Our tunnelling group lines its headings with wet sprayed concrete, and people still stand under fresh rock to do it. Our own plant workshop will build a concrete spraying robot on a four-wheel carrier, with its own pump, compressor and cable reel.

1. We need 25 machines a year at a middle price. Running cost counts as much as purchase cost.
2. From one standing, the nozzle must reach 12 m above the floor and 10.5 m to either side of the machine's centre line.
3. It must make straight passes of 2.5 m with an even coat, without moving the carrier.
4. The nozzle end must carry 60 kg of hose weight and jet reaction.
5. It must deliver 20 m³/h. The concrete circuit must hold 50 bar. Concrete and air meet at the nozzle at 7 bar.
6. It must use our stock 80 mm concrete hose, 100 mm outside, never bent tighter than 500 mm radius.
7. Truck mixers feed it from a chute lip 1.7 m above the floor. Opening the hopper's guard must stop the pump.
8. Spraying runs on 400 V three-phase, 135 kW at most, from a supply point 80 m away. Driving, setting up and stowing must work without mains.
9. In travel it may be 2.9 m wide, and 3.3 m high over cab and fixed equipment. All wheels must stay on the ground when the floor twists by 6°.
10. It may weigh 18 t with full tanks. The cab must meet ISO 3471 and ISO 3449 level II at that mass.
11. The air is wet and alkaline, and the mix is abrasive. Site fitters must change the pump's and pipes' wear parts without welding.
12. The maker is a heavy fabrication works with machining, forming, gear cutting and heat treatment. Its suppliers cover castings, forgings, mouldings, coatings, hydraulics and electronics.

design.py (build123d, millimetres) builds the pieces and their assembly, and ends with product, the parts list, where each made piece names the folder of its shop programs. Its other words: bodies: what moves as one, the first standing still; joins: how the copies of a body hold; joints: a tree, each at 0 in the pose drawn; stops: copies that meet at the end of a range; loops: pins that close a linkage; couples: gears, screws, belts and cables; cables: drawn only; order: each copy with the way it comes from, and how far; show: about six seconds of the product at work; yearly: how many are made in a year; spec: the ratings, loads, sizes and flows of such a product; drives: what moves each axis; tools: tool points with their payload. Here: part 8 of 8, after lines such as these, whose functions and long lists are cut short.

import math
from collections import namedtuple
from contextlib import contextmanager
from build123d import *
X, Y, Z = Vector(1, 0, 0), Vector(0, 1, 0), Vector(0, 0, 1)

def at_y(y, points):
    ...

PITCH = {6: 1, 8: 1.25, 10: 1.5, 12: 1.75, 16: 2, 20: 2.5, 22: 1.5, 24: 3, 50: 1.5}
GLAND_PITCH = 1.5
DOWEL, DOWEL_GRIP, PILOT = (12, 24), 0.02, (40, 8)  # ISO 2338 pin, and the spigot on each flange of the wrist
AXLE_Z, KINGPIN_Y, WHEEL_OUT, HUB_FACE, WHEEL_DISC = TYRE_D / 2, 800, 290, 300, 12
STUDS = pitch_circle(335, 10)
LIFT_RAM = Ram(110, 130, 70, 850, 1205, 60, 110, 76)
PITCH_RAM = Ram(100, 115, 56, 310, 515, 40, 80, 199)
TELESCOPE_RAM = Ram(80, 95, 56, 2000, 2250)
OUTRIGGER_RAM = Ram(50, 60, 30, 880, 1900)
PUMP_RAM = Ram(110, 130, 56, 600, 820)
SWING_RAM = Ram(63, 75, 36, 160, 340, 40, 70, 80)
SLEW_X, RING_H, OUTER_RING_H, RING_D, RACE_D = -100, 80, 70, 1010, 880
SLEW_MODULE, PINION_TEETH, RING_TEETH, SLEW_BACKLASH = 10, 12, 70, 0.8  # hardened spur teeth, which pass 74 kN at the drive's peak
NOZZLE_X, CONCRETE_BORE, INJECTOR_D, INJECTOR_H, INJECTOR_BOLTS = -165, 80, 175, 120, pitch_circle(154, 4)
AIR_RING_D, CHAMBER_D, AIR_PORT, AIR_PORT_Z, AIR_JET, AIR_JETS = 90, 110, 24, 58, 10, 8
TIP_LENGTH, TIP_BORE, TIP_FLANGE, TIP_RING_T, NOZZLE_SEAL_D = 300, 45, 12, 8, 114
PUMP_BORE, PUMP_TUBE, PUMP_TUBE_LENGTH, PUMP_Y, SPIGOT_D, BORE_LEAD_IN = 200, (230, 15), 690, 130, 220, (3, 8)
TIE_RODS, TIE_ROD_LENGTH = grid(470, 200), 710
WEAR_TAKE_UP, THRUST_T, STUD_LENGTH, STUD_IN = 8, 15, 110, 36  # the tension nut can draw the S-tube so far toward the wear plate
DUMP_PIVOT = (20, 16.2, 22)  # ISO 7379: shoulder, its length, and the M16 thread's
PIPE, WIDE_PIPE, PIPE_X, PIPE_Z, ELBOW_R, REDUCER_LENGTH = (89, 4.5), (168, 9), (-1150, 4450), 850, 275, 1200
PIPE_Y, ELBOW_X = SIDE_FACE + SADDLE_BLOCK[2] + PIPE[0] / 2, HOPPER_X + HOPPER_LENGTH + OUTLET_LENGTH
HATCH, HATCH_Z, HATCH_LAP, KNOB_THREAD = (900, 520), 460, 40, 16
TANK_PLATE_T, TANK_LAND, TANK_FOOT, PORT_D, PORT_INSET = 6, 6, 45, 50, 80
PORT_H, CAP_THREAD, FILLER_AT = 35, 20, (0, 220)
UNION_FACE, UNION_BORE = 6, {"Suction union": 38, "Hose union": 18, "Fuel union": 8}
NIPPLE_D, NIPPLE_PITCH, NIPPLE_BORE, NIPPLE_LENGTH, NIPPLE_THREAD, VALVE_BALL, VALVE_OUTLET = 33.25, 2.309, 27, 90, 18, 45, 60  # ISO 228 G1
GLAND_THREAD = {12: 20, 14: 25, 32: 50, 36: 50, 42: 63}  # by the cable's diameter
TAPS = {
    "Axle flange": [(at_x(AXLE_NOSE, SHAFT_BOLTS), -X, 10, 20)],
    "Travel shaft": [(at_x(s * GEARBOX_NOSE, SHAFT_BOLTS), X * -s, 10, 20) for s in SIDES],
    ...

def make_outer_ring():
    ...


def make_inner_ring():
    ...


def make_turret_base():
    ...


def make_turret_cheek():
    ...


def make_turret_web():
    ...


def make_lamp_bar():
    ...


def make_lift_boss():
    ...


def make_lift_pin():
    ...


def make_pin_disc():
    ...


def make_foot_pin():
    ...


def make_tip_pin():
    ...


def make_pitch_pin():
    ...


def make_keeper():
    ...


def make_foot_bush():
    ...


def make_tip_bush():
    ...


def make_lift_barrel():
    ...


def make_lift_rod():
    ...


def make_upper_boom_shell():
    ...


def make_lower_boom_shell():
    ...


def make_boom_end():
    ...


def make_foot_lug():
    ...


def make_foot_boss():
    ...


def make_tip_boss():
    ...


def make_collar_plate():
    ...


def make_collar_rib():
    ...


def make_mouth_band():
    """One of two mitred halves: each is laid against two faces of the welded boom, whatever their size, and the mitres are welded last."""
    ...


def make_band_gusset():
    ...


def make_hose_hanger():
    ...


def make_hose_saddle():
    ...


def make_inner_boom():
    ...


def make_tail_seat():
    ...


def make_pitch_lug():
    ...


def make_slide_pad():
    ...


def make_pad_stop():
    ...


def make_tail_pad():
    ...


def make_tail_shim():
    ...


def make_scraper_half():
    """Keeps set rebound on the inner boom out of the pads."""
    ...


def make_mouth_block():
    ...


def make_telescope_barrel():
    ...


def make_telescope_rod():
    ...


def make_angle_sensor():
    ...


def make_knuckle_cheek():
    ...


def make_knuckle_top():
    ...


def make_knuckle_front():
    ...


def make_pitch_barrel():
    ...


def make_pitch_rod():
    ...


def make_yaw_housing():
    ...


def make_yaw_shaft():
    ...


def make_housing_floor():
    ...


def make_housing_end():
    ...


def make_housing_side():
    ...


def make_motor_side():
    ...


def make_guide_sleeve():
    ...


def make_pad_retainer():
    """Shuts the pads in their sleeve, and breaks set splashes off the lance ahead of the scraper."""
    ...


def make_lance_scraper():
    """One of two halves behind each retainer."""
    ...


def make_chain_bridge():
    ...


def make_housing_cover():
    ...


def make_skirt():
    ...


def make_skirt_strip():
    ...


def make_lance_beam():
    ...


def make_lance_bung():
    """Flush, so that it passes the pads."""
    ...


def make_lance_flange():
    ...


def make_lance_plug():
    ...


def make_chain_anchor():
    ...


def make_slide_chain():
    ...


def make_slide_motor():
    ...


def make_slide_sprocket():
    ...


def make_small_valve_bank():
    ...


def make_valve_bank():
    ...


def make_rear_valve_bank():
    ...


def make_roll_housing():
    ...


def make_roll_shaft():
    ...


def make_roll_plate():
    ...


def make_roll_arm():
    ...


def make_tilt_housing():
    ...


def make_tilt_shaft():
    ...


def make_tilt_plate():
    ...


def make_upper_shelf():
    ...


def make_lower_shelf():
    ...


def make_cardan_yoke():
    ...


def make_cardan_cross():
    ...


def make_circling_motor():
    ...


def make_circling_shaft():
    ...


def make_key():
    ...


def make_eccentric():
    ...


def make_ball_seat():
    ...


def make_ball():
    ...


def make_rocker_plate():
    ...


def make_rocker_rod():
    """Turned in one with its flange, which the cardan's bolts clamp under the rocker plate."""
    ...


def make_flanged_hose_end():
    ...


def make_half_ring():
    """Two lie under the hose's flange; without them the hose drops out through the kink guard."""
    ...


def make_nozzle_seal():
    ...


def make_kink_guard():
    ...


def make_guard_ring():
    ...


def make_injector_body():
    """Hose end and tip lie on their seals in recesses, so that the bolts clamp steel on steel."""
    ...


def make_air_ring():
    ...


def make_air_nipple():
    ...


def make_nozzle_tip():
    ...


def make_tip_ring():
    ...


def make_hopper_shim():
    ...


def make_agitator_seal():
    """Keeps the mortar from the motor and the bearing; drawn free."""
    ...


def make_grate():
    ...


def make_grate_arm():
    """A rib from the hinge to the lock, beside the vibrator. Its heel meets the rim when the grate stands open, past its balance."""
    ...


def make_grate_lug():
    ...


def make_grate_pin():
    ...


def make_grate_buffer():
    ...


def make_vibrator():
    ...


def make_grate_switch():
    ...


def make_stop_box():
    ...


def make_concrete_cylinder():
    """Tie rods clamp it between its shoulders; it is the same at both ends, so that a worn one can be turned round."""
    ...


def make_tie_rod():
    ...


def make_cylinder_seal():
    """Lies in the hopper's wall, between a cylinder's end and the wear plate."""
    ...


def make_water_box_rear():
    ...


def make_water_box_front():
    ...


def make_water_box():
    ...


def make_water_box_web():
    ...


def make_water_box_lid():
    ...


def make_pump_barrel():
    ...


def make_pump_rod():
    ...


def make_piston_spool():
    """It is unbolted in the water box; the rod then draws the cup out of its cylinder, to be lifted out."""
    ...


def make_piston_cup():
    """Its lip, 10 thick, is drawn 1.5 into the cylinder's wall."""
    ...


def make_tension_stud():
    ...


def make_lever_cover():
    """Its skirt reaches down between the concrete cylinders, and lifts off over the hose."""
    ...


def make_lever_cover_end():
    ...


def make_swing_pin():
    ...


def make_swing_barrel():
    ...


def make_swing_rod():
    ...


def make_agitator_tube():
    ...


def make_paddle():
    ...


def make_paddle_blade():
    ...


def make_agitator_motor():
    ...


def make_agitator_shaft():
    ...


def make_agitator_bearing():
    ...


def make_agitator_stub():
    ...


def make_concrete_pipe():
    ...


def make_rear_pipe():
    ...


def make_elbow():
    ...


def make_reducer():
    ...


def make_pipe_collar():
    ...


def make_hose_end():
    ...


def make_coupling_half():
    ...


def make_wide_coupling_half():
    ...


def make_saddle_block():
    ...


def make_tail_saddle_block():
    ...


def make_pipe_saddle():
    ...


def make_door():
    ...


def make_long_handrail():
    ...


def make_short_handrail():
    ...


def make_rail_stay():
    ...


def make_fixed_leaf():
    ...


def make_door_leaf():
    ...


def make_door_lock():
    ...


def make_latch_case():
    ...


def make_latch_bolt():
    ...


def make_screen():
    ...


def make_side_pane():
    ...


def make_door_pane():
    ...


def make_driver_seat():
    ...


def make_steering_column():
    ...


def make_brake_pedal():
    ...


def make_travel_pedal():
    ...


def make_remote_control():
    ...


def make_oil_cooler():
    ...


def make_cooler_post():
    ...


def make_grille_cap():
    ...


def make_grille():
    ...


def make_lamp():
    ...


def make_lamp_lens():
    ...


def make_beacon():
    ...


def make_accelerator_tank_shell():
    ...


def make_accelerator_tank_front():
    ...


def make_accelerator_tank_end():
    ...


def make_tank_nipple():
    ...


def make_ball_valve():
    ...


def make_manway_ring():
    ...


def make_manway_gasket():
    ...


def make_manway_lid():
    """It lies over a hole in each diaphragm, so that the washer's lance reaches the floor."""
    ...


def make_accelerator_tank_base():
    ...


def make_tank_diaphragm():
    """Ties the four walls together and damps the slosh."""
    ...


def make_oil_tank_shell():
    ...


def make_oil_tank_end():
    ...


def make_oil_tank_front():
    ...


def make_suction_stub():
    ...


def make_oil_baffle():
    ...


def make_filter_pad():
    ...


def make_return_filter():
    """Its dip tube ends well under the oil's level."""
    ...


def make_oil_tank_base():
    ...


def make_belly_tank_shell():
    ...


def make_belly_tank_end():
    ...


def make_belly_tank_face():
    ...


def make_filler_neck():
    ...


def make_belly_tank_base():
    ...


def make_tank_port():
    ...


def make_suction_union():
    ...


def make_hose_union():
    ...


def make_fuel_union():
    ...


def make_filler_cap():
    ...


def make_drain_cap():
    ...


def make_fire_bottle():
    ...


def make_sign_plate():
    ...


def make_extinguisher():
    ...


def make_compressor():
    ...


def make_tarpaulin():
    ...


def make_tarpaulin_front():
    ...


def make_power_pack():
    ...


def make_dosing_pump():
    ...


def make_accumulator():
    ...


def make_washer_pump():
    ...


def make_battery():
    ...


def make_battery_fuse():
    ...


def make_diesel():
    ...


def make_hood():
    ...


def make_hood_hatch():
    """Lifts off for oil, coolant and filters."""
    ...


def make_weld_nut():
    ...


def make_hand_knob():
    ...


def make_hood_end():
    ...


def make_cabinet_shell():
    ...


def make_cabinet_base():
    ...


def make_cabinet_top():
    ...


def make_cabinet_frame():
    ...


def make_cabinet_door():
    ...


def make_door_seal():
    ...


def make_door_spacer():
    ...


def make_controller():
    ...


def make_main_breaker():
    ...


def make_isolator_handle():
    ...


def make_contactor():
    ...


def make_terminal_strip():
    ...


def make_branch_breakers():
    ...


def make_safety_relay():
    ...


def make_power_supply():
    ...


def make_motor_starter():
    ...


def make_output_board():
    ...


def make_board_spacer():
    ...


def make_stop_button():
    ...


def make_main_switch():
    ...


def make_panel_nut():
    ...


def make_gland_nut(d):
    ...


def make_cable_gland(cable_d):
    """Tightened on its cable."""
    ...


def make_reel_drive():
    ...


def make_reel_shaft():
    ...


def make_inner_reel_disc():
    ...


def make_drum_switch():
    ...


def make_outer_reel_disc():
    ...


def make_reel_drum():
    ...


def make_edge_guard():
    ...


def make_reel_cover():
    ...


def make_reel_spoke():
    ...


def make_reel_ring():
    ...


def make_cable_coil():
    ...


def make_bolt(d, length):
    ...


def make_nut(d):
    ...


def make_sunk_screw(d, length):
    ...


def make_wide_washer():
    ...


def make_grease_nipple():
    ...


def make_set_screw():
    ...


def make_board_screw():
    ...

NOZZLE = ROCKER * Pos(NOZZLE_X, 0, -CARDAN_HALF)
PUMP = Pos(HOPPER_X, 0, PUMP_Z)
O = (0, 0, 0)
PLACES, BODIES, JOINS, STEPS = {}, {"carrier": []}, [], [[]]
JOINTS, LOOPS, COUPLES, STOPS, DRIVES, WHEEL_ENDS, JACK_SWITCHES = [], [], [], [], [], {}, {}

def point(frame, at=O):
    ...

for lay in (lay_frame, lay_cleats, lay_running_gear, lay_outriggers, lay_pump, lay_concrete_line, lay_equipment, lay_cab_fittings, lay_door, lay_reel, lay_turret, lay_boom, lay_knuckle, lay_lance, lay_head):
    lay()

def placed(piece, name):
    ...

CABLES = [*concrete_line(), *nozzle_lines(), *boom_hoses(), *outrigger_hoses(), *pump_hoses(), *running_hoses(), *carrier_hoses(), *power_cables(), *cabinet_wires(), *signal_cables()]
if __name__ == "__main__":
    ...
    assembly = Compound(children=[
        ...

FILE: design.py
        *placed(make_tension_stud(), "Tension stud"),  # Tension stud
        *placed(make_bolt(24, 50), "Bolt M24x50"),  # Bolt M24x50
        *placed(make_lever_cover(), "Lever cover"),  # Lever cover
        *placed(make_lever_cover_end(), "Lever cover end"),  # Lever cover end
        *placed(make_hopper_shim(), "Hopper shim"),  # Hopper shim
        *placed(make_swing_barrel(), "Swing barrel"),  # Swing barrel
        *placed(make_swing_rod(), "Swing rod"),  # Swing rod
        *placed(make_swing_pin(), "Swing pin"),  # Swing pin
        *placed(make_keeper(), "Keeper"),  # Keeper
        *placed(make_bolt(8, 20), "Bolt M8x20"),  # Bolt M8x20
        *placed(make_cylinder_seal(), "Cylinder seal"),  # Cylinder seal
        *placed(make_concrete_cylinder(), "Concrete cylinder"),  # Concrete cylinder
        *placed(make_tie_rod(), "Tie rod"),  # Tie rod
        *placed(make_water_box_rear(), "Water box rear"),  # Water box rear
        *placed(make_water_box(), "Water box"),  # Water box
        *placed(make_water_box_web(), "Water box web"),  # Water box web
        *placed(make_water_box_front(), "Water box front"),  # Water box front
        *placed(make_tank_port(), "Tank port"),  # Tank port
        *placed(make_drain_cap(), "Drain cap"),  # Drain cap
        *placed(make_pump_barrel(), "Pump barrel"),  # Pump barrel
        *placed(make_pump_rod(), "Pump rod"),  # Pump rod
        *placed(make_piston_spool(), "Piston spool"),  # Piston spool
        *placed(make_piston_cup(), "Piston cup"),  # Piston cup
        *placed(make_nut(24), "Nut M24"),  # Nut M24
        *placed(make_water_box_lid(), "Water box lid"),  # Water box lid
        *placed(make_bolt(8, 16), "Bolt M8x16"),  # Bolt M8x16
        *placed(make_agitator_tube(), "Agitator tube"),  # Agitator tube
        *placed(make_paddle(), "Paddle"),  # Paddle
        *placed(make_paddle_blade(), "Paddle blade"),  # Paddle blade
        *placed(make_agitator_seal(), "Agitator seal"),  # Agitator seal
        *placed(make_agitator_bearing(), "Agitator bearing"),  # Agitator bearing
        *placed(make_agitator_stub(), "Agitator stub"),  # Agitator stub
        *placed(make_bolt(10, 25), "Bolt M10x25"),  # Bolt M10x25
        *placed(make_agitator_motor(), "Agitator motor"),  # Agitator motor
        *placed(make_agitator_shaft(), "Agitator shaft"),  # Agitator shaft
        *placed(make_bolt(12, 80), "Bolt M12x80"),  # Bolt M12x80
        *placed(make_nut(12), "Nut M12"),  # Nut M12
        *placed(make_grate_lug(), "Grate lug"),  # Grate lug
        *placed(make_grate_buffer(), "Grate buffer"),  # Grate buffer
        *placed(make_grate(), "Grate"),  # Grate
        *placed(make_grate_arm(), "Grate arm"),  # Grate arm
        *placed(make_vibrator(), "Vibrator"),  # Vibrator
        *placed(make_grate_pin(), "Grate pin"),  # Grate pin
        *placed(make_grate_switch(), "Grate switch"),  # Grate switch
        *placed(make_bolt(6, 16), "Bolt M6x16"),  # Bolt M6x16
        *placed(make_stop_box(), "Stop box"),  # Stop box
        *placed(make_rear_valve_bank(), "Rear valve bank"),  # Rear valve bank
        *placed(make_concrete_pipe(), "Concrete pipe"),  # Concrete pipe
        *placed(make_pipe_collar(), "Pipe collar"),  # Pipe collar
        *placed(make_rear_pipe(), "Rear pipe"),  # Rear pipe
        *placed(make_saddle_block(), "Saddle block"),  # Saddle block
        *placed(make_tail_saddle_block(), "Tail saddle block"),  # Tail saddle block
        *placed(make_pipe_saddle(), "Pipe saddle"),  # Pipe saddle
        *placed(make_bolt(10, 70), "Bolt M10x70"),  # Bolt M10x70
        *placed(make_hose_end(), "Hose end"),  # Hose end
        *placed(make_reducer(), "Reducer"),  # Reducer
        *placed(make_elbow(), "Elbow"),  # Elbow
        *placed(make_coupling_half(), "Coupling half"),  # Coupling half
        *placed(make_bolt(10, 55), "Bolt M10x55"),  # Bolt M10x55
        *placed(make_nut(10), "Nut M10"),  # Nut M10
        *placed(make_wide_coupling_half(), "Wide coupling half"),  # Wide coupling half
        *placed(make_belly_tank_shell(), "Belly tank shell"),  # Belly tank shell
        *placed(make_belly_tank_end(), "Belly tank end"),  # Belly tank end
        *placed(make_belly_tank_face(), "Belly tank face"),  # Belly tank face
        *placed(make_filler_neck(), "Filler neck"),  # Filler neck
        *placed(make_hose_union(), "Hose union"),  # Hose union
        *placed(make_filler_cap(), "Filler cap"),  # Filler cap
        *placed(make_belly_tank_base(), "Belly tank base"),  # Belly tank base
        *placed(make_bolt(10, 16), "Bolt M10x16"),  # Bolt M10x16
        *placed(make_fuel_union(), "Fuel union"),  # Fuel union
        *placed(make_oil_tank_shell(), "Oil tank shell"),  # Oil tank shell
        *placed(make_oil_tank_end(), "Oil tank end"),  # Oil tank end
        *placed(make_suction_union(), "Suction union"),  # Suction union
        *placed(make_oil_tank_front(), "Oil tank front"),  # Oil tank front
        *placed(make_oil_baffle(), "Oil baffle"),  # Oil baffle
        *placed(make_suction_stub(), "Suction stub"),  # Suction stub
        *placed(make_filter_pad(), "Filter pad"),  # Filter pad
        *placed(make_return_filter(), "Return filter"),  # Return filter

        *placed(make_oil_tank_base(), "Oil tank base"),  # Oil tank base
        *placed(make_accelerator_tank_shell(), "Accelerator tank shell"),  # Accelerator tank shell
        *placed(make_accelerator_tank_end(), "Accelerator tank end"),  # Accelerator tank end
        *placed(make_accelerator_tank_front(), "Accelerator tank front"),  # Accelerator tank front
        *placed(make_tank_nipple(), "Tank nipple"),  # Tank nipple
        *placed(make_ball_valve(), "Ball valve"),  # Ball valve
        *placed(make_manway_ring(), "Manway ring"),  # Manway ring
        *placed(make_manway_gasket(), "Manway gasket"),  # Manway gasket
        *placed(make_manway_lid(), "Manway lid"),  # Manway lid
        *placed(make_tank_diaphragm(), "Tank diaphragm"),  # Tank diaphragm
        *placed(make_accelerator_tank_base(), "Accelerator tank base"),  # Accelerator tank base
        *placed(make_sign_plate(), "Sign plate"),  # Sign plate
        *placed(make_fire_bottle(), "Fire bottle"),  # Fire bottle
        *placed(make_compressor(), "Compressor"),  # Compressor
        *placed(make_power_pack(), "Power pack"),  # Power pack
        *placed(make_dosing_pump(), "Dosing pump"),  # Dosing pump
        *placed(make_accumulator(), "Accumulator"),  # Accumulator
        *placed(make_washer_pump(), "Washer pump"),  # Washer pump
        *placed(make_battery(), "Battery"),  # Battery
        *placed(make_diesel(), "Diesel"),  # Diesel
        *placed(make_battery_fuse(), "Battery fuse"),  # Battery fuse
        *placed(make_cabinet_base(), "Cabinet base"),  # Cabinet base
        *placed(make_cabinet_shell(), "Cabinet shell"),  # Cabinet shell
        *placed(make_cabinet_frame(), "Cabinet frame"),  # Cabinet frame
        *placed(make_cabinet_top(), "Cabinet top"),  # Cabinet top
        *placed(make_cable_gland(12), "Cable gland 12"),  # Cable gland 12
        *placed(make_gland_nut(20), "Gland nut M20"),  # Gland nut M20
        *placed(make_cable_gland(14), "Cable gland 14"),  # Cable gland 14
        *placed(make_gland_nut(25), "Gland nut M25"),  # Gland nut M25
        *placed(make_cable_gland(32), "Cable gland 32"),  # Cable gland 32
        *placed(make_gland_nut(50), "Gland nut M50"),  # Gland nut M50
        *placed(make_cable_gland(36), "Cable gland 36"),  # Cable gland 36
        *placed(make_cable_gland(42), "Cable gland 42"),  # Cable gland 42
        *placed(make_gland_nut(63), "Gland nut M63"),  # Gland nut M63
        *placed(make_controller(), "Controller"),  # Controller
        *placed(make_bolt(5, 10), "Bolt M5x10"),  # Bolt M5x10
        *placed(make_main_breaker(), "Main breaker"),  # Main breaker
        *placed(make_safety_relay(), "Safety relay"),  # Safety relay
        *placed(make_branch_breakers(), "Branch breakers"),  # Branch breakers
        *placed(make_power_supply(), "Power supply"),  # Power supply
        *placed(make_contactor(), "Contactor"),  # Contactor
        *placed(make_terminal_strip(), "Terminal strip"),  # Terminal strip
        *placed(make_motor_starter(), "Motor starter"),  # Motor starter
        *placed(make_board_spacer(), "Board spacer"),  # Board spacer
        *placed(make_output_board(), "Output board"),  # Output board
        *placed(make_board_screw(), "Board screw M3x14"),  # Board screw M3x14
        *placed(make_nut(8), "Nut M8"),  # Nut M8
        *placed(make_stop_button(), "Stop button"),  # Stop button
        *placed(make_panel_nut(), "Panel nut"),  # Panel nut
        *placed(make_main_switch(), "Main switch"),  # Main switch
        *placed(make_door_seal(), "Door seal"),  # Door seal
        *placed(make_door_spacer(), "Door spacer"),  # Door spacer
        *placed(make_cabinet_door(), "Cabinet door"),  # Cabinet door
        *placed(make_isolator_handle(), "Isolator handle"),  # Isolator handle
        *placed(make_tarpaulin(), "Tarpaulin"),  # Tarpaulin
        *placed(make_tarpaulin_front(), "Tarpaulin front"),  # Tarpaulin front
        *placed(make_hood(), "Hood"),  # Hood
        *placed(make_weld_nut(), "Weld nut"),  # Weld nut
        *placed(make_hood_end(), "Hood end"),  # Hood end
        *placed(make_hood_hatch(), "Hood hatch"),  # Hood hatch
        *placed(make_hand_knob(), "Hand knob"),  # Hand knob
        *placed(make_valve_bank(), "Valve bank"),  # Valve bank
        *placed(make_extinguisher(), "Extinguisher"),  # Extinguisher
        *placed(make_lamp(), "Lamp"),  # Lamp
        *placed(make_lamp_lens(), "Lamp lens"),  # Lamp lens
        *placed(make_side_pane(), "Side pane"),  # Side pane
        *placed(make_screen(), "Screen"),  # Screen
        *placed(make_cooler_post(), "Cooler post"),  # Cooler post
        *placed(make_oil_cooler(), "Oil cooler"),  # Oil cooler
        *placed(make_bolt(8, 120), "Bolt M8x120"),  # Bolt M8x120
        *placed(make_grille(), "Grille"),  # Grille
        *placed(make_grille_cap(), "Grille cap"),  # Grille cap
        *placed(make_travel_pedal(), "Travel pedal"),  # Travel pedal
        *placed(make_remote_control(), "Remote control"),  # Remote control
        *placed(make_driver_seat(), "Driver seat"),  # Driver seat
        *placed(make_steering_column(), "Steering column"),  # Steering column
        *placed(make_brake_pedal(), "Brake pedal"),  # Brake pedal
        *placed(make_beacon(), "Beacon"),  # Beacon
        *placed(make_bolt(6, 12), "Bolt M6x12"),  # Bolt M6x12
        *placed(make_door(), "Door"),  # Door
        *placed(make_rail_stay(), "Rail stay"),  # Rail stay
        *placed(make_long_handrail(), "Long handrail"),  # Long handrail
        *placed(make_short_handrail(), "Short handrail"),  # Short handrail
        *placed(make_door_lock(), "Door lock"),  # Door lock
        *placed(make_latch_case(), "Latch case"),  # Latch case
        *placed(make_latch_bolt(), "Latch bolt"),  # Latch bolt
        *placed(make_bolt(6, 20), "Bolt M6x20"),  # Bolt M6x20
        *placed(make_door_pane(), "Door pane"),  # Door pane
        *placed(make_fixed_leaf(), "Fixed leaf"),  # Fixed leaf
        *placed(make_door_leaf(), "Door leaf"),  # Door leaf
        *placed(make_bolt(5, 20), "Bolt M5x20"),  # Bolt M5x20
        *placed(make_reel_drive(), "Reel drive"),  # Reel drive
        *placed(make_reel_shaft(), "Reel shaft"),  # Reel shaft
        *placed(make_inner_reel_disc(), "Inner reel disc"),  # Inner reel disc
        *placed(make_reel_drum(), "Reel drum"),  # Reel drum
        *placed(make_edge_guard(), "Edge guard"),  # Edge guard
        *placed(make_outer_reel_disc(), "Outer reel disc"),  # Outer reel disc
        *placed(make_reel_ring(), "Reel ring"),  # Reel ring
        *placed(make_reel_spoke(), "Reel spoke"),  # Reel spoke
        *placed(make_drum_switch(), "Drum switch"),  # Drum switch
        *placed(make_cable_coil(), "Cable coil"),  # Cable coil
        *placed(make_reel_cover(), "Reel cover"),  # Reel cover
        *placed(make_outer_ring(), "Outer ring"),  # Outer ring
        *placed(make_inner_ring(), "Inner ring"),  # Inner ring
        *placed(make_bolt(20, 100), "Ring bolt M20x100"),  # Ring bolt M20x100
        *placed(make_turret_base(), "Turret base"),  # Turret base
        *placed(make_turret_cheek(), "Turret cheek"),  # Turret cheek
        *placed(make_lift_boss(), "Lift boss"),  # Lift boss
        *placed(make_turret_web(), "Turret web"),  # Turret web
        *placed(make_lamp_bar(), "Lamp bar"),  # Lamp bar
        *placed(make_angle_sensor(), "Angle sensor"),  # Angle sensor
        *placed(make_bolt(20, 70), "Ring bolt M20x70"),  # Ring bolt M20x70
        *placed(make_lift_pin(), "Lift pin"),  # Lift pin
        *placed(make_bolt(12, 130), "Bolt M12x130"),  # Bolt M12x130
        *placed(make_lower_boom_shell(), "Lower boom shell"),  # Lower boom shell
        *placed(make_upper_boom_shell(), "Upper boom shell"),  # Upper boom shell
        *placed(make_mouth_band(), "Mouth band"),  # Mouth band
        *placed(make_band_gusset(), "Band gusset"),  # Band gusset
        *placed(make_boom_end(), "Boom end"),  # Boom end
        *placed(make_foot_lug(), "Foot lug"),  # Foot lug
        *placed(make_foot_boss(), "Foot boss"),  # Foot boss
        *placed(make_collar_plate(), "Collar plate"),  # Collar plate
        *placed(make_collar_rib(), "Collar rib"),  # Collar rib
        *placed(make_hose_hanger(), "Hose hanger"),  # Hose hanger
        *placed(make_hose_saddle(), "Hose saddle"),  # Hose saddle
        *placed(make_foot_bush(), "Foot bush"),  # Foot bush
        *placed(make_grease_nipple(), "Grease nipple"),  # Grease nipple
        *placed(make_inner_boom(), "Inner boom"),  # Inner boom
        *placed(make_tip_boss(), "Tip boss"),  # Tip boss
        *placed(make_pitch_lug(), "Pitch lug"),  # Pitch lug
        *placed(make_tail_seat(), "Tail seat"),  # Tail seat
        *placed(make_tip_bush(), "Tip bush"),  # Tip bush
        *placed(make_telescope_barrel(), "Telescope barrel"),  # Telescope barrel
        *placed(make_telescope_rod(), "Telescope rod"),  # Telescope rod
        *placed(make_tail_shim(), "Tail shim"),  # Tail shim
        *placed(make_tail_pad(), "Tail pad"),  # Tail pad
        *placed(make_slide_pad(), "Slide pad"),  # Slide pad
        *placed(make_mouth_block(), "Mouth block"),  # Mouth block
        *placed(make_pad_stop(), "Pad stop"),  # Pad stop
        *placed(make_bolt(12, 20), "Bolt M12x20"),  # Bolt M12x20
        *placed(make_scraper_half(), "Scraper half"),  # Scraper half
        *placed(make_wide_washer(), "Wide washer"),  # Wide washer
        *placed(make_foot_pin(), "Foot pin"),  # Foot pin
        *placed(make_lift_barrel(), "Lift barrel"),  # Lift barrel
        *placed(make_lift_rod(), "Lift rod"),  # Lift rod
        *placed(make_pin_disc(), "Pin disc"),  # Pin disc
        *placed(make_knuckle_top(), "Knuckle top"),  # Knuckle top
        *placed(make_knuckle_cheek(), "Knuckle cheek"),  # Knuckle cheek
        *placed(make_knuckle_front(), "Knuckle front"),  # Knuckle front
        *placed(make_tip_pin(), "Tip pin"),  # Tip pin
        *placed(make_pitch_barrel(), "Pitch barrel"),  # Pitch barrel
        *placed(make_pitch_rod(), "Pitch rod"),  # Pitch rod
        *placed(make_pitch_pin(), "Pitch pin"),  # Pitch pin
        *placed(make_yaw_housing(), "Yaw housing"),  # Yaw housing
        *placed(make_yaw_shaft(), "Yaw shaft"),  # Yaw shaft
        *placed(make_housing_floor(), "Housing floor"),  # Housing floor
        *placed(make_motor_side(), "Motor side"),  # Motor side
        *placed(make_housing_side(), "Housing side"),  # Housing side
        *placed(make_chain_bridge(), "Chain bridge"),  # Chain bridge
        *placed(make_housing_end(), "Housing end"),  # Housing end
        *placed(make_guide_sleeve(), "Guide sleeve"),  # Guide sleeve
        *placed(make_lance_scraper(), "Lance scraper"),  # Lance scraper
        *placed(make_pad_retainer(), "Pad retainer"),  # Pad retainer
        *placed(make_sunk_screw(6, 30), "Sunk screw M6x30"),  # Sunk screw M6x30
        *placed(make_lance_beam(), "Lance beam"),  # Lance beam
        *placed(make_lance_flange(), "Lance flange"),  # Lance flange
        *placed(make_lance_plug(), "Lance plug"),  # Lance plug
        *placed(make_lance_bung(), "Lance bung"),  # Lance bung
        *placed(make_slide_chain(), "Slide chain"),  # Slide chain
        *placed(make_nut(16), "Nut M16"),  # Nut M16
        *placed(make_chain_anchor(), "Chain anchor"),  # Chain anchor
        *placed(make_bolt(16, 70), "Bolt M16x70"),  # Bolt M16x70
        *placed(make_bolt(16, 50), "Bolt M16x50"),  # Bolt M16x50
        *placed(make_slide_motor(), "Slide motor"),  # Slide motor
        *placed(make_slide_sprocket(), "Slide sprocket"),  # Slide sprocket
        *placed(make_small_valve_bank(), "Small valve bank"),  # Small valve bank
        *placed(make_housing_cover(), "Housing cover"),  # Housing cover
        *placed(make_bolt(8, 25), "Bolt M8x25"),  # Bolt M8x25
        *placed(make_skirt(), "Skirt"),  # Skirt
        *placed(make_skirt_strip(), "Skirt strip"),  # Skirt strip
        *placed(make_roll_housing(), "Roll housing"),  # Roll housing
        *placed(make_roll_shaft(), "Roll shaft"),  # Roll shaft
        *placed(make_roll_plate(), "Roll plate"),  # Roll plate
        *placed(make_roll_arm(), "Roll arm"),  # Roll arm
        *placed(make_tilt_housing(), "Tilt housing"),  # Tilt housing
        *placed(make_tilt_shaft(), "Tilt shaft"),  # Tilt shaft
        *placed(make_tilt_plate(), "Tilt plate"),  # Tilt plate
        *placed(make_upper_shelf(), "Upper shelf"),  # Upper shelf
        *placed(make_lower_shelf(), "Lower shelf"),  # Lower shelf
        *placed(make_rocker_plate(), "Rocker plate"),  # Rocker plate
        *placed(make_rocker_rod(), "Rocker rod"),  # Rocker rod
        *placed(make_kink_guard(), "Kink guard"),  # Kink guard
        *placed(make_guard_ring(), "Guard ring"),  # Guard ring
        *placed(make_bolt(8, 45), "Bolt M8x45"),  # Bolt M8x45
        *placed(make_cardan_yoke(), "Cardan yoke"),  # Cardan yoke
        *placed(make_cardan_cross(), "Cardan cross"),  # Cardan cross
        *placed(make_flanged_hose_end(), "Flanged hose end"),  # Flanged hose end
        *placed(make_half_ring(), "Half ring"),  # Half ring
        *placed(make_nozzle_seal(), "Nozzle seal"),  # Nozzle seal
        *placed(make_injector_body(), "Injector body"),  # Injector body
        *placed(make_air_ring(), "Air ring"),  # Air ring
        *placed(make_nozzle_tip(), "Nozzle tip"),  # Nozzle tip
        *placed(make_tip_ring(), "Tip ring"),  # Tip ring
        *placed(make_bolt(8, 140), "Bolt M8x140"),  # Bolt M8x140
        *placed(make_air_nipple(), "Air nipple"),  # Air nipple
        *placed(make_circling_motor(), "Circling motor"),  # Circling motor
        *placed(make_circling_shaft(), "Circling shaft"),  # Circling shaft
        *placed(make_key(), "Key"),  # Key
        *placed(make_eccentric(), "Eccentric"),  # Eccentric
        *placed(make_set_screw(), "Set screw"),  # Set screw
        *placed(make_ball_seat(), "Ball seat"),  # Ball seat
        *placed(make_ball(), "Ball"),  # Ball
    ])

DARK, GREY, YELLOW, NAVY, RED = "#1f2228 paint", "#3d434f paint", "#f6c800 paint", "#18253f paint", "#c8202c paint"
S355, S235, WEAR, ALLOY = "structural steel S355", "mild steel S235", "wear steel 450 HB", "alloy steel 42CrMo4"


def made(material, finish, *names):
    return {name: {"folder": name.lower().replace(" ", "_").replace("-", "_"), "material": material, "finish": finish} for name in names}


def thread(male, d, start, way, length, pitch=None):
    return {"male": male, "d": d, "pitch": pitch or PITCH[d], "from": list(start), "to": list(Vector(start) + way * length)}


THREADS = {name: [thread(False, d, at, way, depth) for points, way, d, depth in rows for at in points] for name, rows in TAPS.items()} | {
    "Wheel hub": [thread(True, 22, at, -Y, 45) for at in at_y(-HUB_FACE, STUDS)], "Wheel nut": [thread(False, 22, O, Z, 27)], "Air nipple": [thread(True, AIR_PORT, O, -Z, 20)],
    **{name: [thread(True, 22, O, -Z, 20)] for name in ("Stop button", "Main switch", "Isolator handle")}, "Panel nut": [thread(False, 22, O, Z, 6)],
    **{f"Cable gland {cable_d}": [thread(True, d, O, -Z, 14, GLAND_PITCH)] for cable_d, d in GLAND_THREAD.items()},
    **{f"Gland nut M{d}": [thread(False, d, O, Z, 6, GLAND_PITCH)] for d in GLAND_THREAD.values()},
    "Grease nipple": [thread(True, 8, O, -Z, 8)], "Hand knob": [thread(True, 8, O, -Z, KNOB_THREAD)], "Weld nut": [thread(False, 8, O, Z, 6.5)],
    "Shoulder screw": [thread(True, 16, O, -Z, DUMP_PIVOT[2])], "Jack switch": [thread(True, 12, O, -Z, 12)],
    "Tank nipple": [thread(True, NIPPLE_D, (0, 0, NIPPLE_LENGTH), -Z, NIPPLE_THREAD, NIPPLE_PITCH)], "Ball valve": [thread(False, NIPPLE_D, O, Z, NIPPLE_THREAD, NIPPLE_PITCH)],
    "Tank port": [thread(True, PORT_D, (0, 0, PORT_H), -Z, CAP_THREAD)], **{name: [thread(False, PORT_D, O, Z, CAP_THREAD)] for name in ("Filler cap", "Drain cap", *UNION_BORE)}}


def bought(what, *parts, material="steel"):
    """The parts of one bought unit: name, kilograms, finish."""
    return {name: {"bought": what, "material": material, "grams": round(1000 * kg), "finish": finish, **({"threads": THREADS[name]} if name in THREADS else {})} for name, kg, finish in parts}


def bought_cylinder(name, ram, kg, extra=""):
    return bought(f"hydraulic cylinder {ram.bore}/{ram.rod} x {ram.stroke}, 210 bar{extra}", (f"{name} barrel", 0.55 * kg, DARK), (f"{name} rod", 0.45 * kg, "chrome"))


STANDARDS = {"Bolt": "ISO4017", "Nut": "ISO4032", "Sunk screw": "ISO10642", "Board screw": "ISO4762"}

PIECES = {
    **made(S355, DARK, "Frame rail", "Cross member", "Axle seat", "Left pedestal side", "Right pedestal side", "Pedestal front", "Pedestal web", "Pedestal top", "Deck bracket", "Deck",
           "Front bearer", "Rear bearer", "Bearer cap", "Floor", "Tail plate", "Jack beam", "Bumper", "Bumper cap", "Jack plate", "Outrigger box", "Box end", "Box stiffener", "Outrigger beam", "Step", "Mounting pad",
           "Reel post", "Reel plate", "Hose hanger", "Hose saddle", "Bump stop", "Ring seat", "Slew stop", "Roof", "Band gusset", "Hose bearer"),
    **made(S355, GREY, "Turret base", "Turret cheek", "Turret web", "Lamp bar", "Lift boss", "Upper boom shell", "Lower boom shell", "Boom end", "Foot lug", "Foot boss", "Collar plate",
           "Collar rib", "Mouth band"),
    **made(S355, DARK, "Inner boom", "Tip boss", "Tail seat", "Pitch lug", "Knuckle cheek", "Knuckle top", "Knuckle front", "Housing floor", "Housing end", "Housing side", "Motor side",
           "Guide sleeve", "Lance beam", "Lance flange", "Lance plug", "Chain anchor", "Chain bridge", "Pad retainer"),
    **made(S355, YELLOW, "Roll plate", "Roll arm", "Tilt plate", "Upper shelf", "Lower shelf", "Rocker plate", "Rocker rod", "Front post", "Rear post", "Roof rail", "Cross rail", "Strike"),
    **made(S235, YELLOW, "Tray wall", "Front panel", "Rear panel", "Cab wall", "Door", "Long handrail", "Short handrail", "Rail stay", "Grille", "Hood", "Hood end", "Kink guard", "Inner reel disc",
           "Outer reel disc", "Reel drum", "Reel spoke", "Reel ring", "Cabinet shell", "Cabinet base", "Cabinet top", "Cabinet frame", "Cabinet door",
           "Cooler post", "Grille cap", "Hood hatch", "Guard ring"),
    **made(S235, DARK, "Housing cover", "Skirt strip", "Reel cover", "Oil tank shell", "Oil tank end", "Oil tank front", "Oil tank base", "Oil baffle", "Suction stub", "Filter pad",
           "Cable tray", "Lever cover", "Lever cover end"),
    **made(S355, DARK, "Hopper front", "Hopper rear", "Long rib", "Short rib", "Hopper rim", "Agitator pad", "Dump ring", "Dump door", "Grate", "Grate arm", "Grate lug", "Grate pin",
           "Water box rear", "Water box front", "Water box", "Water box web", "Water box lid", "S-tube arm", "Swing hub", "Lever hub",
           "Swing lever", "Anchor web", "Anchor cheek", "Agitator tube", "Paddle", "Paddle blade", "Pipe collar", "Saddle block", "Tail saddle block"),
    # The S-tube's bore is hardfaced from end to end with chromium carbide, 60 HRC.
    **{name: {**piece, "inside": "steel"} for name, piece in made(S355, DARK, "S-tube inlet", "S-tube middle", "S-tube outlet").items()},
    "Concrete cylinder": {"folder": "concrete_cylinder", "material": S355, "finish": DARK, "inside": "chrome"},
    **made(WEAR, DARK, "Hopper trough", "Concrete pipe", "Rear pipe"),  # plate and tube are sold hardened right through
    **made(WEAR, "steel", "Wear plate"),
    **made(ALLOY, "steel", "Foot pin", "Tip pin", "Pitch pin", "Lift pin", "Swing shaft", "Swing pin", "Eccentric", "Cutting ring"),
    **made(S355, "zinc steel", "Keeper", "Pin disc", "Shaft cap", "Piston spool", "Half ring", "Tip ring", "Pad stop", "Box stop"),
    **made("stainless steel 304", "stainless steel", "Injector body", "Air ring"),
    **made("stainless steel 316", NAVY, "Accelerator tank shell", "Accelerator tank end", "Accelerator tank front", "Accelerator tank base", "Tank diaphragm", "Manway ring", "Manway lid"),
    **made("stainless steel 304", DARK, "Belly tank shell", "Belly tank end", "Belly tank face", "Belly tank base", "Filler neck"),
    **made("phosphor bronze", "bronze", "Foot bush", "Tip bush", "Thrust washer"),
    **made("PA6", "black plastic", "Slide pad", "Tail pad", "Narrow pad", "Box pad", "Mouth block"),
    **made("acetal (POM)", "black plastic", "Scraper half", "Lance scraper"),
    **made(S235, "zinc steel", "Tail shim", "Narrow shim", "Hopper shim"),
    **made("fabric", "#f6c800 plastic", "Tarpaulin", "Tarpaulin front"),
    **made("rubber", "#1f2228 rubber", "Skirt", "Rubber spring", "Cylinder seal", "Nozzle seal", "Manway gasket", "Grate buffer"),
    **made("foam", "#1f2228 rubber", "Door seal"),
    **made("aluminium 5052-H32", RED, "Sign plate"),
    **made("FR4", "green plastic", "Output board"),
    **bought("steering planetary drive axle 12 t, 23:1, rigid or on trunnions, with differential, steering cylinder and spring-applied wet brakes",
             ("Axle housing", 300, DARK), ("Rocking axle housing", 300, DARK), ("Trunnion bracket", 38, DARK), ("Axle flange", 8, "steel"), ("Axle shaft", 30, "steel"),
             ("Steering rod", 16, "chrome"), ("Track rod", 4, DARK), ("Steering knuckle", 60, DARK), ("Mirrored knuckle", 60, DARK), ("Wheel hub", 85, DARK)),
    **bought("wheel 8.0-20 with lug tyre 11.00-20", ("Wheel", 140, "black rubber"), material="rubber"),
    **bought("flanged wheel nut M22x1.5", ("Wheel nut", 0.17, "zinc steel")),
    **bought("hydrostatic motor 110 cm3 on a two-way transfer gearbox 2.2:1, with parking brake", ("Travel drive", 135, DARK), ("Travel shaft", 15, "steel")),
    **bought("cardan shaft 2000 mm, 4 kNm", ("Drive shaft", 32, DARK)),
    **bought("diesel engine 75 kW with radiator, silencer, 24 V alternator, run solenoid, hydrostatic pump and 40 l/min auxiliary pump", ("Diesel", 620, GREY)),
    **bought("hydraulic power pack: motor 400 V 55 kW with two variable piston pumps, 112 and 76 l/min, 180 bar, under one power limiter", ("Power pack", 560, GREY)),
    **bought("screw compressor 400 V 75 kW, 12 m3/min at 7 bar", ("Compressor", 1450, NAVY)),
    **bought("hose dosing pump 0.5 to 16 l/min with 400 V 2.2 kW inverter motor and flowmeter", ("Dosing pump", 95, GREY)),
    **bought("bladder accumulator 10 l, 330 bar, on a block with check valves, and a 24 V valve that shuts it off from the pumps and empties it", ("Accumulator", 42, GREY)),
    **bought("washer pump 150 bar with hydraulic motor, shuttle valve and shut-off valve", ("Washer pump", 28, GREY)),
    **bought("oil cooler 25 kW with 24 V fans", ("Oil cooler", 45, "black paint"), material="aluminium"),
    **bought("lead battery 12 V 180 Ah in its tray", ("Battery", 48, "black plastic"), material="PP"),
    **bought("battery terminal clamp with fuses 250 A and 40 A", ("Battery fuse", 0.25, "black plastic"), material="PA6"),
    **bought("proportional valve bank 24 V, nine sections, fieldbus, an enable line to each", ("Valve bank", 48, "zinc steel")),
    **bought("proportional valve bank 24 V, six sections, two inlets, fieldbus, an enable line to each section", ("Rear valve bank", 21, "zinc steel")),
    **bought("tank-top return filter 250 l/min, 10 micron, with dip tube and seal", ("Return filter", 6, "aluminium"), material="aluminium"),
    **bought("proportional valve bank 24 V, five sections, fieldbus", ("Small valve bank", 18, "zinc steel")),
    **bought("weld-on tank port M50x1.5", ("Tank port", 0.4, "stainless steel"), material="stainless steel 316"),
    **bought("filler cap M50x1.5 with seal and breather", ("Filler cap", 0.06, "black plastic"), material="PP"),
    **bought("blank cap M50x1.5 with seal", ("Drain cap", 0.3, "stainless steel"), material="stainless steel 316"),
    **{name: bought(f"swivel-nut union M50x1.5, bore {bore}, with seal", (name, 0.3, "stainless steel"), material="stainless steel 316")[name] for name, bore in UNION_BORE.items()},
    **bought("weld-on nipple G1 x 90", ("Tank nipple", 0.21, "stainless steel"), material="stainless steel 316"),
    **bought("angle ball valve G1 with hose tail", ("Ball valve", 0.8, "stainless steel"), material="stainless steel 316"),
    **bought("two-part cable cleat for a 42 mm cable", ("Cable cleat", 0.25, "black plastic"), material="PA6"),
    **bought("EPDM edge guard for 4 mm sheet", ("Edge guard", 0.04, "black rubber"), material="rubber"),
    **bought("safety pressure switch 24 V, closes at 5 bar, two channels, M12", ("Jack switch", 0.15, "zinc steel")),
    **bought("parallel key DIN 6885 B 8 x 7 x 25", ("Key", 0.011, "steel")),
    **bought("grease nipple M8", ("Grease nipple", 0.006, "zinc steel")),
    **bought(f"four-point ball slewing ring {RACE_D} with {RING_TEETH} hardened inner teeth of module {SLEW_MODULE}", ("Outer ring", 95, DARK), ("Inner ring", 110, DARK)),
    **bought(f"slewing gearbox: hardened pinion of {PINION_TEETH} teeth, planetary gear 20:1, orbital motor, spring brake and absolute encoder", ("Slew motor", 62, DARK), ("Slew pinion", 10, "steel")),
    **bought_cylinder("Lift", LIFT_RAM, 75, ", with counterbalance valve"),
    **bought_cylinder("Telescope", TELESCOPE_RAM, 95, ", with holding valve and stroke sensor"),
    **bought_cylinder("Pitch", PITCH_RAM, 30, ", with double holding valve"),
    **bought_cylinder("Outrigger", OUTRIGGER_RAM, 22, ", with end switch"),
    **bought_cylinder("Pump", PUMP_RAM, 58, ", with end switches"),
    **bought_cylinder("Swing", SWING_RAM, 9),
    **bought("hydraulic support jack cylinder 130/110 x 310 with check valve and ball foot", ("Jack leg", 68, DARK), ("Jack rod", 42, "chrome"), ("Jack foot", 11, "zinc steel")),
    **bought("helical hydraulic rotary actuator 11 kNm, 180 degrees, with bearings, seals, holding valve and encoder", ("Yaw housing", 64, DARK), ("Yaw shaft", 31, DARK)),
    **bought("helical hydraulic rotary actuator 1 kNm, 360 degrees, with bearings, seals, holding valve and encoder", ("Roll housing", 32, DARK), ("Roll shaft", 13, DARK)),
    **bought("helical hydraulic rotary actuator 800 Nm, 180 degrees, with bearings, seals, holding valve and encoder", ("Tilt housing", 12, YELLOW), ("Tilt shaft", 5, YELLOW)),
    **bought("roller chain ISO 606 16B with two end blocks", ("Slide chain", 12, "blackened steel")),
    **bought("orbital motor 800 Nm with brake, encoder and 16-tooth sprocket", ("Slide motor", 22, DARK), ("Slide sprocket", 3, "steel")),
    **bought("orbital hydraulic motor 32 cm3", ("Circling motor", 4.8, YELLOW), ("Circling shaft", 0.5, "steel")),
    **bought("double-lip rotary shaft seal 40 x 50 x 10, NBR", ("Agitator seal", 0.012, "black rubber"), material="rubber"),
    **bought("orbital hydraulic motor 400 cm3", ("Agitator motor", 12, DARK), ("Agitator shaft", 1.5, "steel")),
    **bought("sealed flange bearing unit with stub shaft 40", ("Agitator bearing", 6, DARK), ("Agitator stub", 1.5, "steel")),
    **bought("reel drive: orbital motor, planetary gearbox, bearing, two-cam pay-out switch and slip ring 400 V 250 A, four poles and two pilot rings", ("Reel drive", 58, DARK), ("Reel shaft", 34, DARK)),
    **bought("flanged cardan joint 90", ("Cardan yoke", 1.1, "zinc steel"), ("Cardan cross", 0.3, "steel")),
    **bought("spherical plain bearing GE20", ("Ball seat", 0.04, "steel"), ("Ball", 0.03, "steel")),
    **bought("sealed bronze flange bearing 80 for an S-tube shaft", ("Swing bearing", 9, "steel")),
    **bought("sealed S-tube outlet bearing with reducer DN200 to DN150", ("Outlet", 36, DARK)),
    **bought("concrete pipe elbow DN150, 90 degrees, R275, hardened twin wall", ("Elbow", 20, DARK)),
    **bought("concrete reducer pipe DN150 to DN80 x 1200, hardened", ("Reducer", 26, DARK)),
    **bought("half of a two-bolt concrete pipe coupling DN150, 85 bar, with its gasket", ("Wide coupling half", 2.4, "zinc steel")),
    **bought("hydraulic vibrator 3 kN", ("Vibrator", 5, DARK)),
    **bought("inductive safety switch 24 V, two channels, IP69", ("Grate switch", 0.15, "yellow plastic"), material="PA6"),
    **bought("surface thermal switch, opens at 70 C, IP67", ("Drum switch", 0.1, "aluminium"), material="aluminium"),
    **bought("emergency stop button in its box, two contacts, IP66", ("Stop box", 0.25, "red plastic"), material="PC"),
    **bought("concrete piston cup DN200, NBR rubber on a steel core", ("Piston cup", 7, "black rubber"), material="rubber"),
    **bought("half of a two-bolt concrete pipe coupling DN80, 85 bar, with its gasket", ("Coupling half", 1.2, "zinc steel")),
    **bought("swaged collar end for concrete hose DN80", ("Hose end", 2.6, "zinc steel")),
    **bought("swaged flange end for concrete hose DN80", ("Flanged hose end", 3, "zinc steel")),
    **bought("pipe saddle clip 89", ("Pipe saddle", 0.8, "zinc steel")),
    **bought("shotcrete nozzle tip 80/45, polyurethane", ("Nozzle tip", 0.9, "#30343a plastic"), material="TPU"),
    **bought("hose nipple M24, 25 mm", ("Air nipple", 0.15, "zinc steel")),
    **bought("trailing cable 3 x 95 mm2 with earth, 100 m", ("Cable coil", 450, "#f0c010 rubber"), material="rubber"),
    **bought("absolute inclination encoder 24 V, fieldbus", ("Angle sensor", 0.3, "black plastic"), material="aluminium"),
    **bought("LED work lamp 24 V 24 W", ("Lamp", 0.9, "black paint"), ("Lamp lens", 0.1, "white plastic"), material="aluminium"),
    **bought("LED beacon 24 V 10 W", ("Beacon", 0.6, "#c8501e plastic"), material="PC"),
    **bought("powder fire extinguisher 6 kg in its bracket", ("Extinguisher", 11, RED)),
    **bought("fire suppression bottle 12 l on its cradles", ("Fire bottle", 26, RED)),
    **bought("bolt-on door hinge with stops and a 60 Nm hold-open detent", ("Fixed leaf", 0.4, YELLOW), ("Door leaf", 0.4, YELLOW)),
    **bought("cab door paddle handle with spindle", ("Door lock", 1.2, "black plastic")),
    **bought("cab door slam latch with return spring", ("Latch case", 0.9, "zinc steel"), ("Latch bolt", 0.25, "zinc steel")),
    **bought("safety glass screen, 6 mm", ("Screen", 9.4, "clear"), material="glass"),
    **bought("safety glass side pane, 6 mm", ("Side pane", 7.5, "clear"), material="glass"),
    **bought("tinted safety glass door pane, 6 mm", ("Door pane", 3.3, "#15181c plastic"), material="glass"),
    **bought("suspension seat", ("Driver seat", 32, "black plastic")),
    **bought("steering column with wheel, steering valve, instrument panel and stop button", ("Steering column", 24, "black plastic")),
    **bought("brake pedal valve for spring-applied brakes, two circuits, with 24 V release solenoid", ("Brake pedal", 6, "black paint")),
    **bought("travel pedal with its sensor, 24 V", ("Travel pedal", 1.5, "black paint"), material="aluminium"),
    **bought("two-stick radio remote with dead-man switch and stop button, in its cradle", ("Remote control", 2.8, "#d8d8d0 plastic"), material="PA6"),
    **bought("industrial computer 24 V with fieldbus master and radio receiver", ("Controller", 2.2, "grey plastic"), material="aluminium"),
    **bought("main circuit breaker 400 V 250 A, set to 240 A, with earth-leakage relay, undervoltage release and door shaft", ("Main breaker", 2.7, "grey plastic"), material="PA6"),
    **bought("door-interlocked isolator handle, padlockable, IP65", ("Isolator handle", 0.2, "red plastic"), material="PA6"),
    **bought("safety contactor 400 V 12 A, coil 24 V", ("Contactor", 0.4, "grey plastic"), material="PA6"),
    **bought("terminal strip, 40 double-deck terminals 4 mm2", ("Terminal strip", 0.6, "grey plastic"), material="PA6"),
    **bought("circuit breaker block: 400 V 10 A and 6 A, 24 V 20 A", ("Branch breakers", 0.7, "grey plastic"), material="PA6"),
    **bought("configurable two-channel safety relay 24 V, 24 inputs, eight separately switched outputs", ("Safety relay", 0.4, "yellow plastic"), material="PA6"),
    **bought("power supply and charger 400 V to 24 V 40 A", ("Power supply", 2.5, "aluminium"), material="aluminium"),
    **bought("soft starter with fuses, bypass contactor and overload relay 400 V 145 A", ("Motor starter", 12, "grey plastic"), material="PA6"),
    **bought("emergency stop button 22 mm, two contacts", ("Stop button", 0.08, "red plastic"), material="PA6"),
    **bought("key switch 22 mm, 24 V, four positions: off, drive, set up, spray", ("Main switch", 0.1, "black plastic"), material="PA6"),
    **bought("panel nut M22x1.5", ("Panel nut", 0.005, "black plastic"), material="PA6"),
    **{name: bought(f"cable gland M{d}x1.5 for a {cable_d} mm cable, IP68", (name, d / 250, "nickel"), material="brass")[name]
       for cable_d, d in GLAND_THREAD.items() for name in [f"Cable gland {cable_d}"]},
    **{name: bought(f"gland lock nut M{d}x1.5", (name, d * d / 42000, "nickel"), material="brass")[name] for d in GLAND_THREAD.values() for name in [f"Gland nut M{d}"]},
    **bought("steel spacer 12 x 6.4 x 4", ("Door spacer", 0.003, "zinc steel")),
    **bought("tab weld nut M8, plate 50 x 25", ("Weld nut", 0.022, "steel")),
    **bought("star knob screw DIN 6336 M8x16", ("Hand knob", 0.03, "black plastic")),
    **bought("core plug 30", ("Lance bung", 0.02, "zinc steel")),
    **bought("shoulder screw ISO 7379 20 x 16, M16", ("Shoulder screw", 0.14, "blackened steel")),
    **bought("large washer ISO 7093 M8", ("Wide washer", 0.006, "zinc steel")),
    **bought("nylon spacer 6 x 8", ("Board spacer", 0.001, "white plastic"), material="PA6"),
    # Screws and nuts are class 8.8, zinc plated, and go in with thread locker; the slewing ring's are 10.9.
    "Set screw": {"bought": "ISO4026 M8x25"},
    "Dowel": {"bought": f"ISO2338 {DOWEL[0]}x{DOWEL[1]}"},
    "Tie rod": {"bought": f"ROD M24x{TIE_ROD_LENGTH}", "finish": "zinc steel"},
    "Tension stud": {"bought": f"ROD M24x{STUD_LENGTH}", "finish": "zinc steel"},
    **{name: {"bought": f"ISO4017 {name.split()[-1]} 10.9", "finish": "blackened steel"} for name in PLACES if name.startswith("Ring bolt")},
    **{name: {"bought": f"{STANDARDS[kind]} {size}", "finish": "zinc steel"} for name in PLACES for kind, _, size in [name.rpartition(" ")] if kind in STANDARDS},
}

JET = point(NOZZLE, (0, 0, INJECTOR_H + TIP_LENGTH - 10))

FLOWS = [{"of": "concrete", "bar": 50, "in": point(PUMP, (-60, -PUMP_Y, 0)), "out": [PIPE_X[0] + 20, PIPE_Y, PIPE_Z], "open": {"s-tube": -33}, "shut": {"s-tube": 33}, "bore": 75},
         {"of": "concrete", "bar": 7, "in": point(NOZZLE, (0, 0, -130)), "out": JET, "bore": 40},
         {"of": "air", "bar": 7, "in": point(NOZZLE, (0, INJECTOR_D / 2 + 35, AIR_PORT_Z)), "out": JET, "bore": 8}]

product = {
    "name": "Wet concrete spraying robot",
    "yearly": 25,
    "pieces": PIECES,
    "bodies": BODIES,
    "joins": JOINS,
    "joints": JOINTS,
    "loops": LOOPS,
    "couples": COUPLES,
    "stops": STOPS,
    "drives": DRIVES,
    "tools": [{"on": "Nozzle tip-1", "at": point(NOZZLE, (0, 0, INJECTOR_H + TIP_LENGTH)), "payload_kg": 60}],
    "cables": CABLES,
    "order": STEPS[0],
    "show": [{"move": {"slew": -12, "lift": 8, "telescope": 900, "pitch": -8, "yaw": 45, "roll": 60, "tilt": -26, "lance slide": -800}, "seconds": 2},
             {"move": {"lance slide": 1800, "circling": 720, "agitator": 360, "s-tube": 33, "left piston": -290, "right piston": 290}, "seconds": 2, "steady": True},
             {"move": {"slew": 10, "lift": 35, "telescope": 1900, "pitch": -35, "yaw": 29, "roll": -20, "lance slide": 0, "circling": 1440, "agitator": 720, "s-tube": -33,
                       "left piston": 290, "right piston": -290}, "seconds": 2.5},
             {"move": {"slew": 0, "lift": 0, "telescope": 0, "pitch": 0, "yaw": 0, "roll": 0, "tilt": 0, "s-tube": 0, "left piston": 0, "right piston": 0}, "seconds": 2}],
    "spec": {"grams": 14_000_000, "volts": 400, "watts": 135_000, "flows": FLOWS},
}
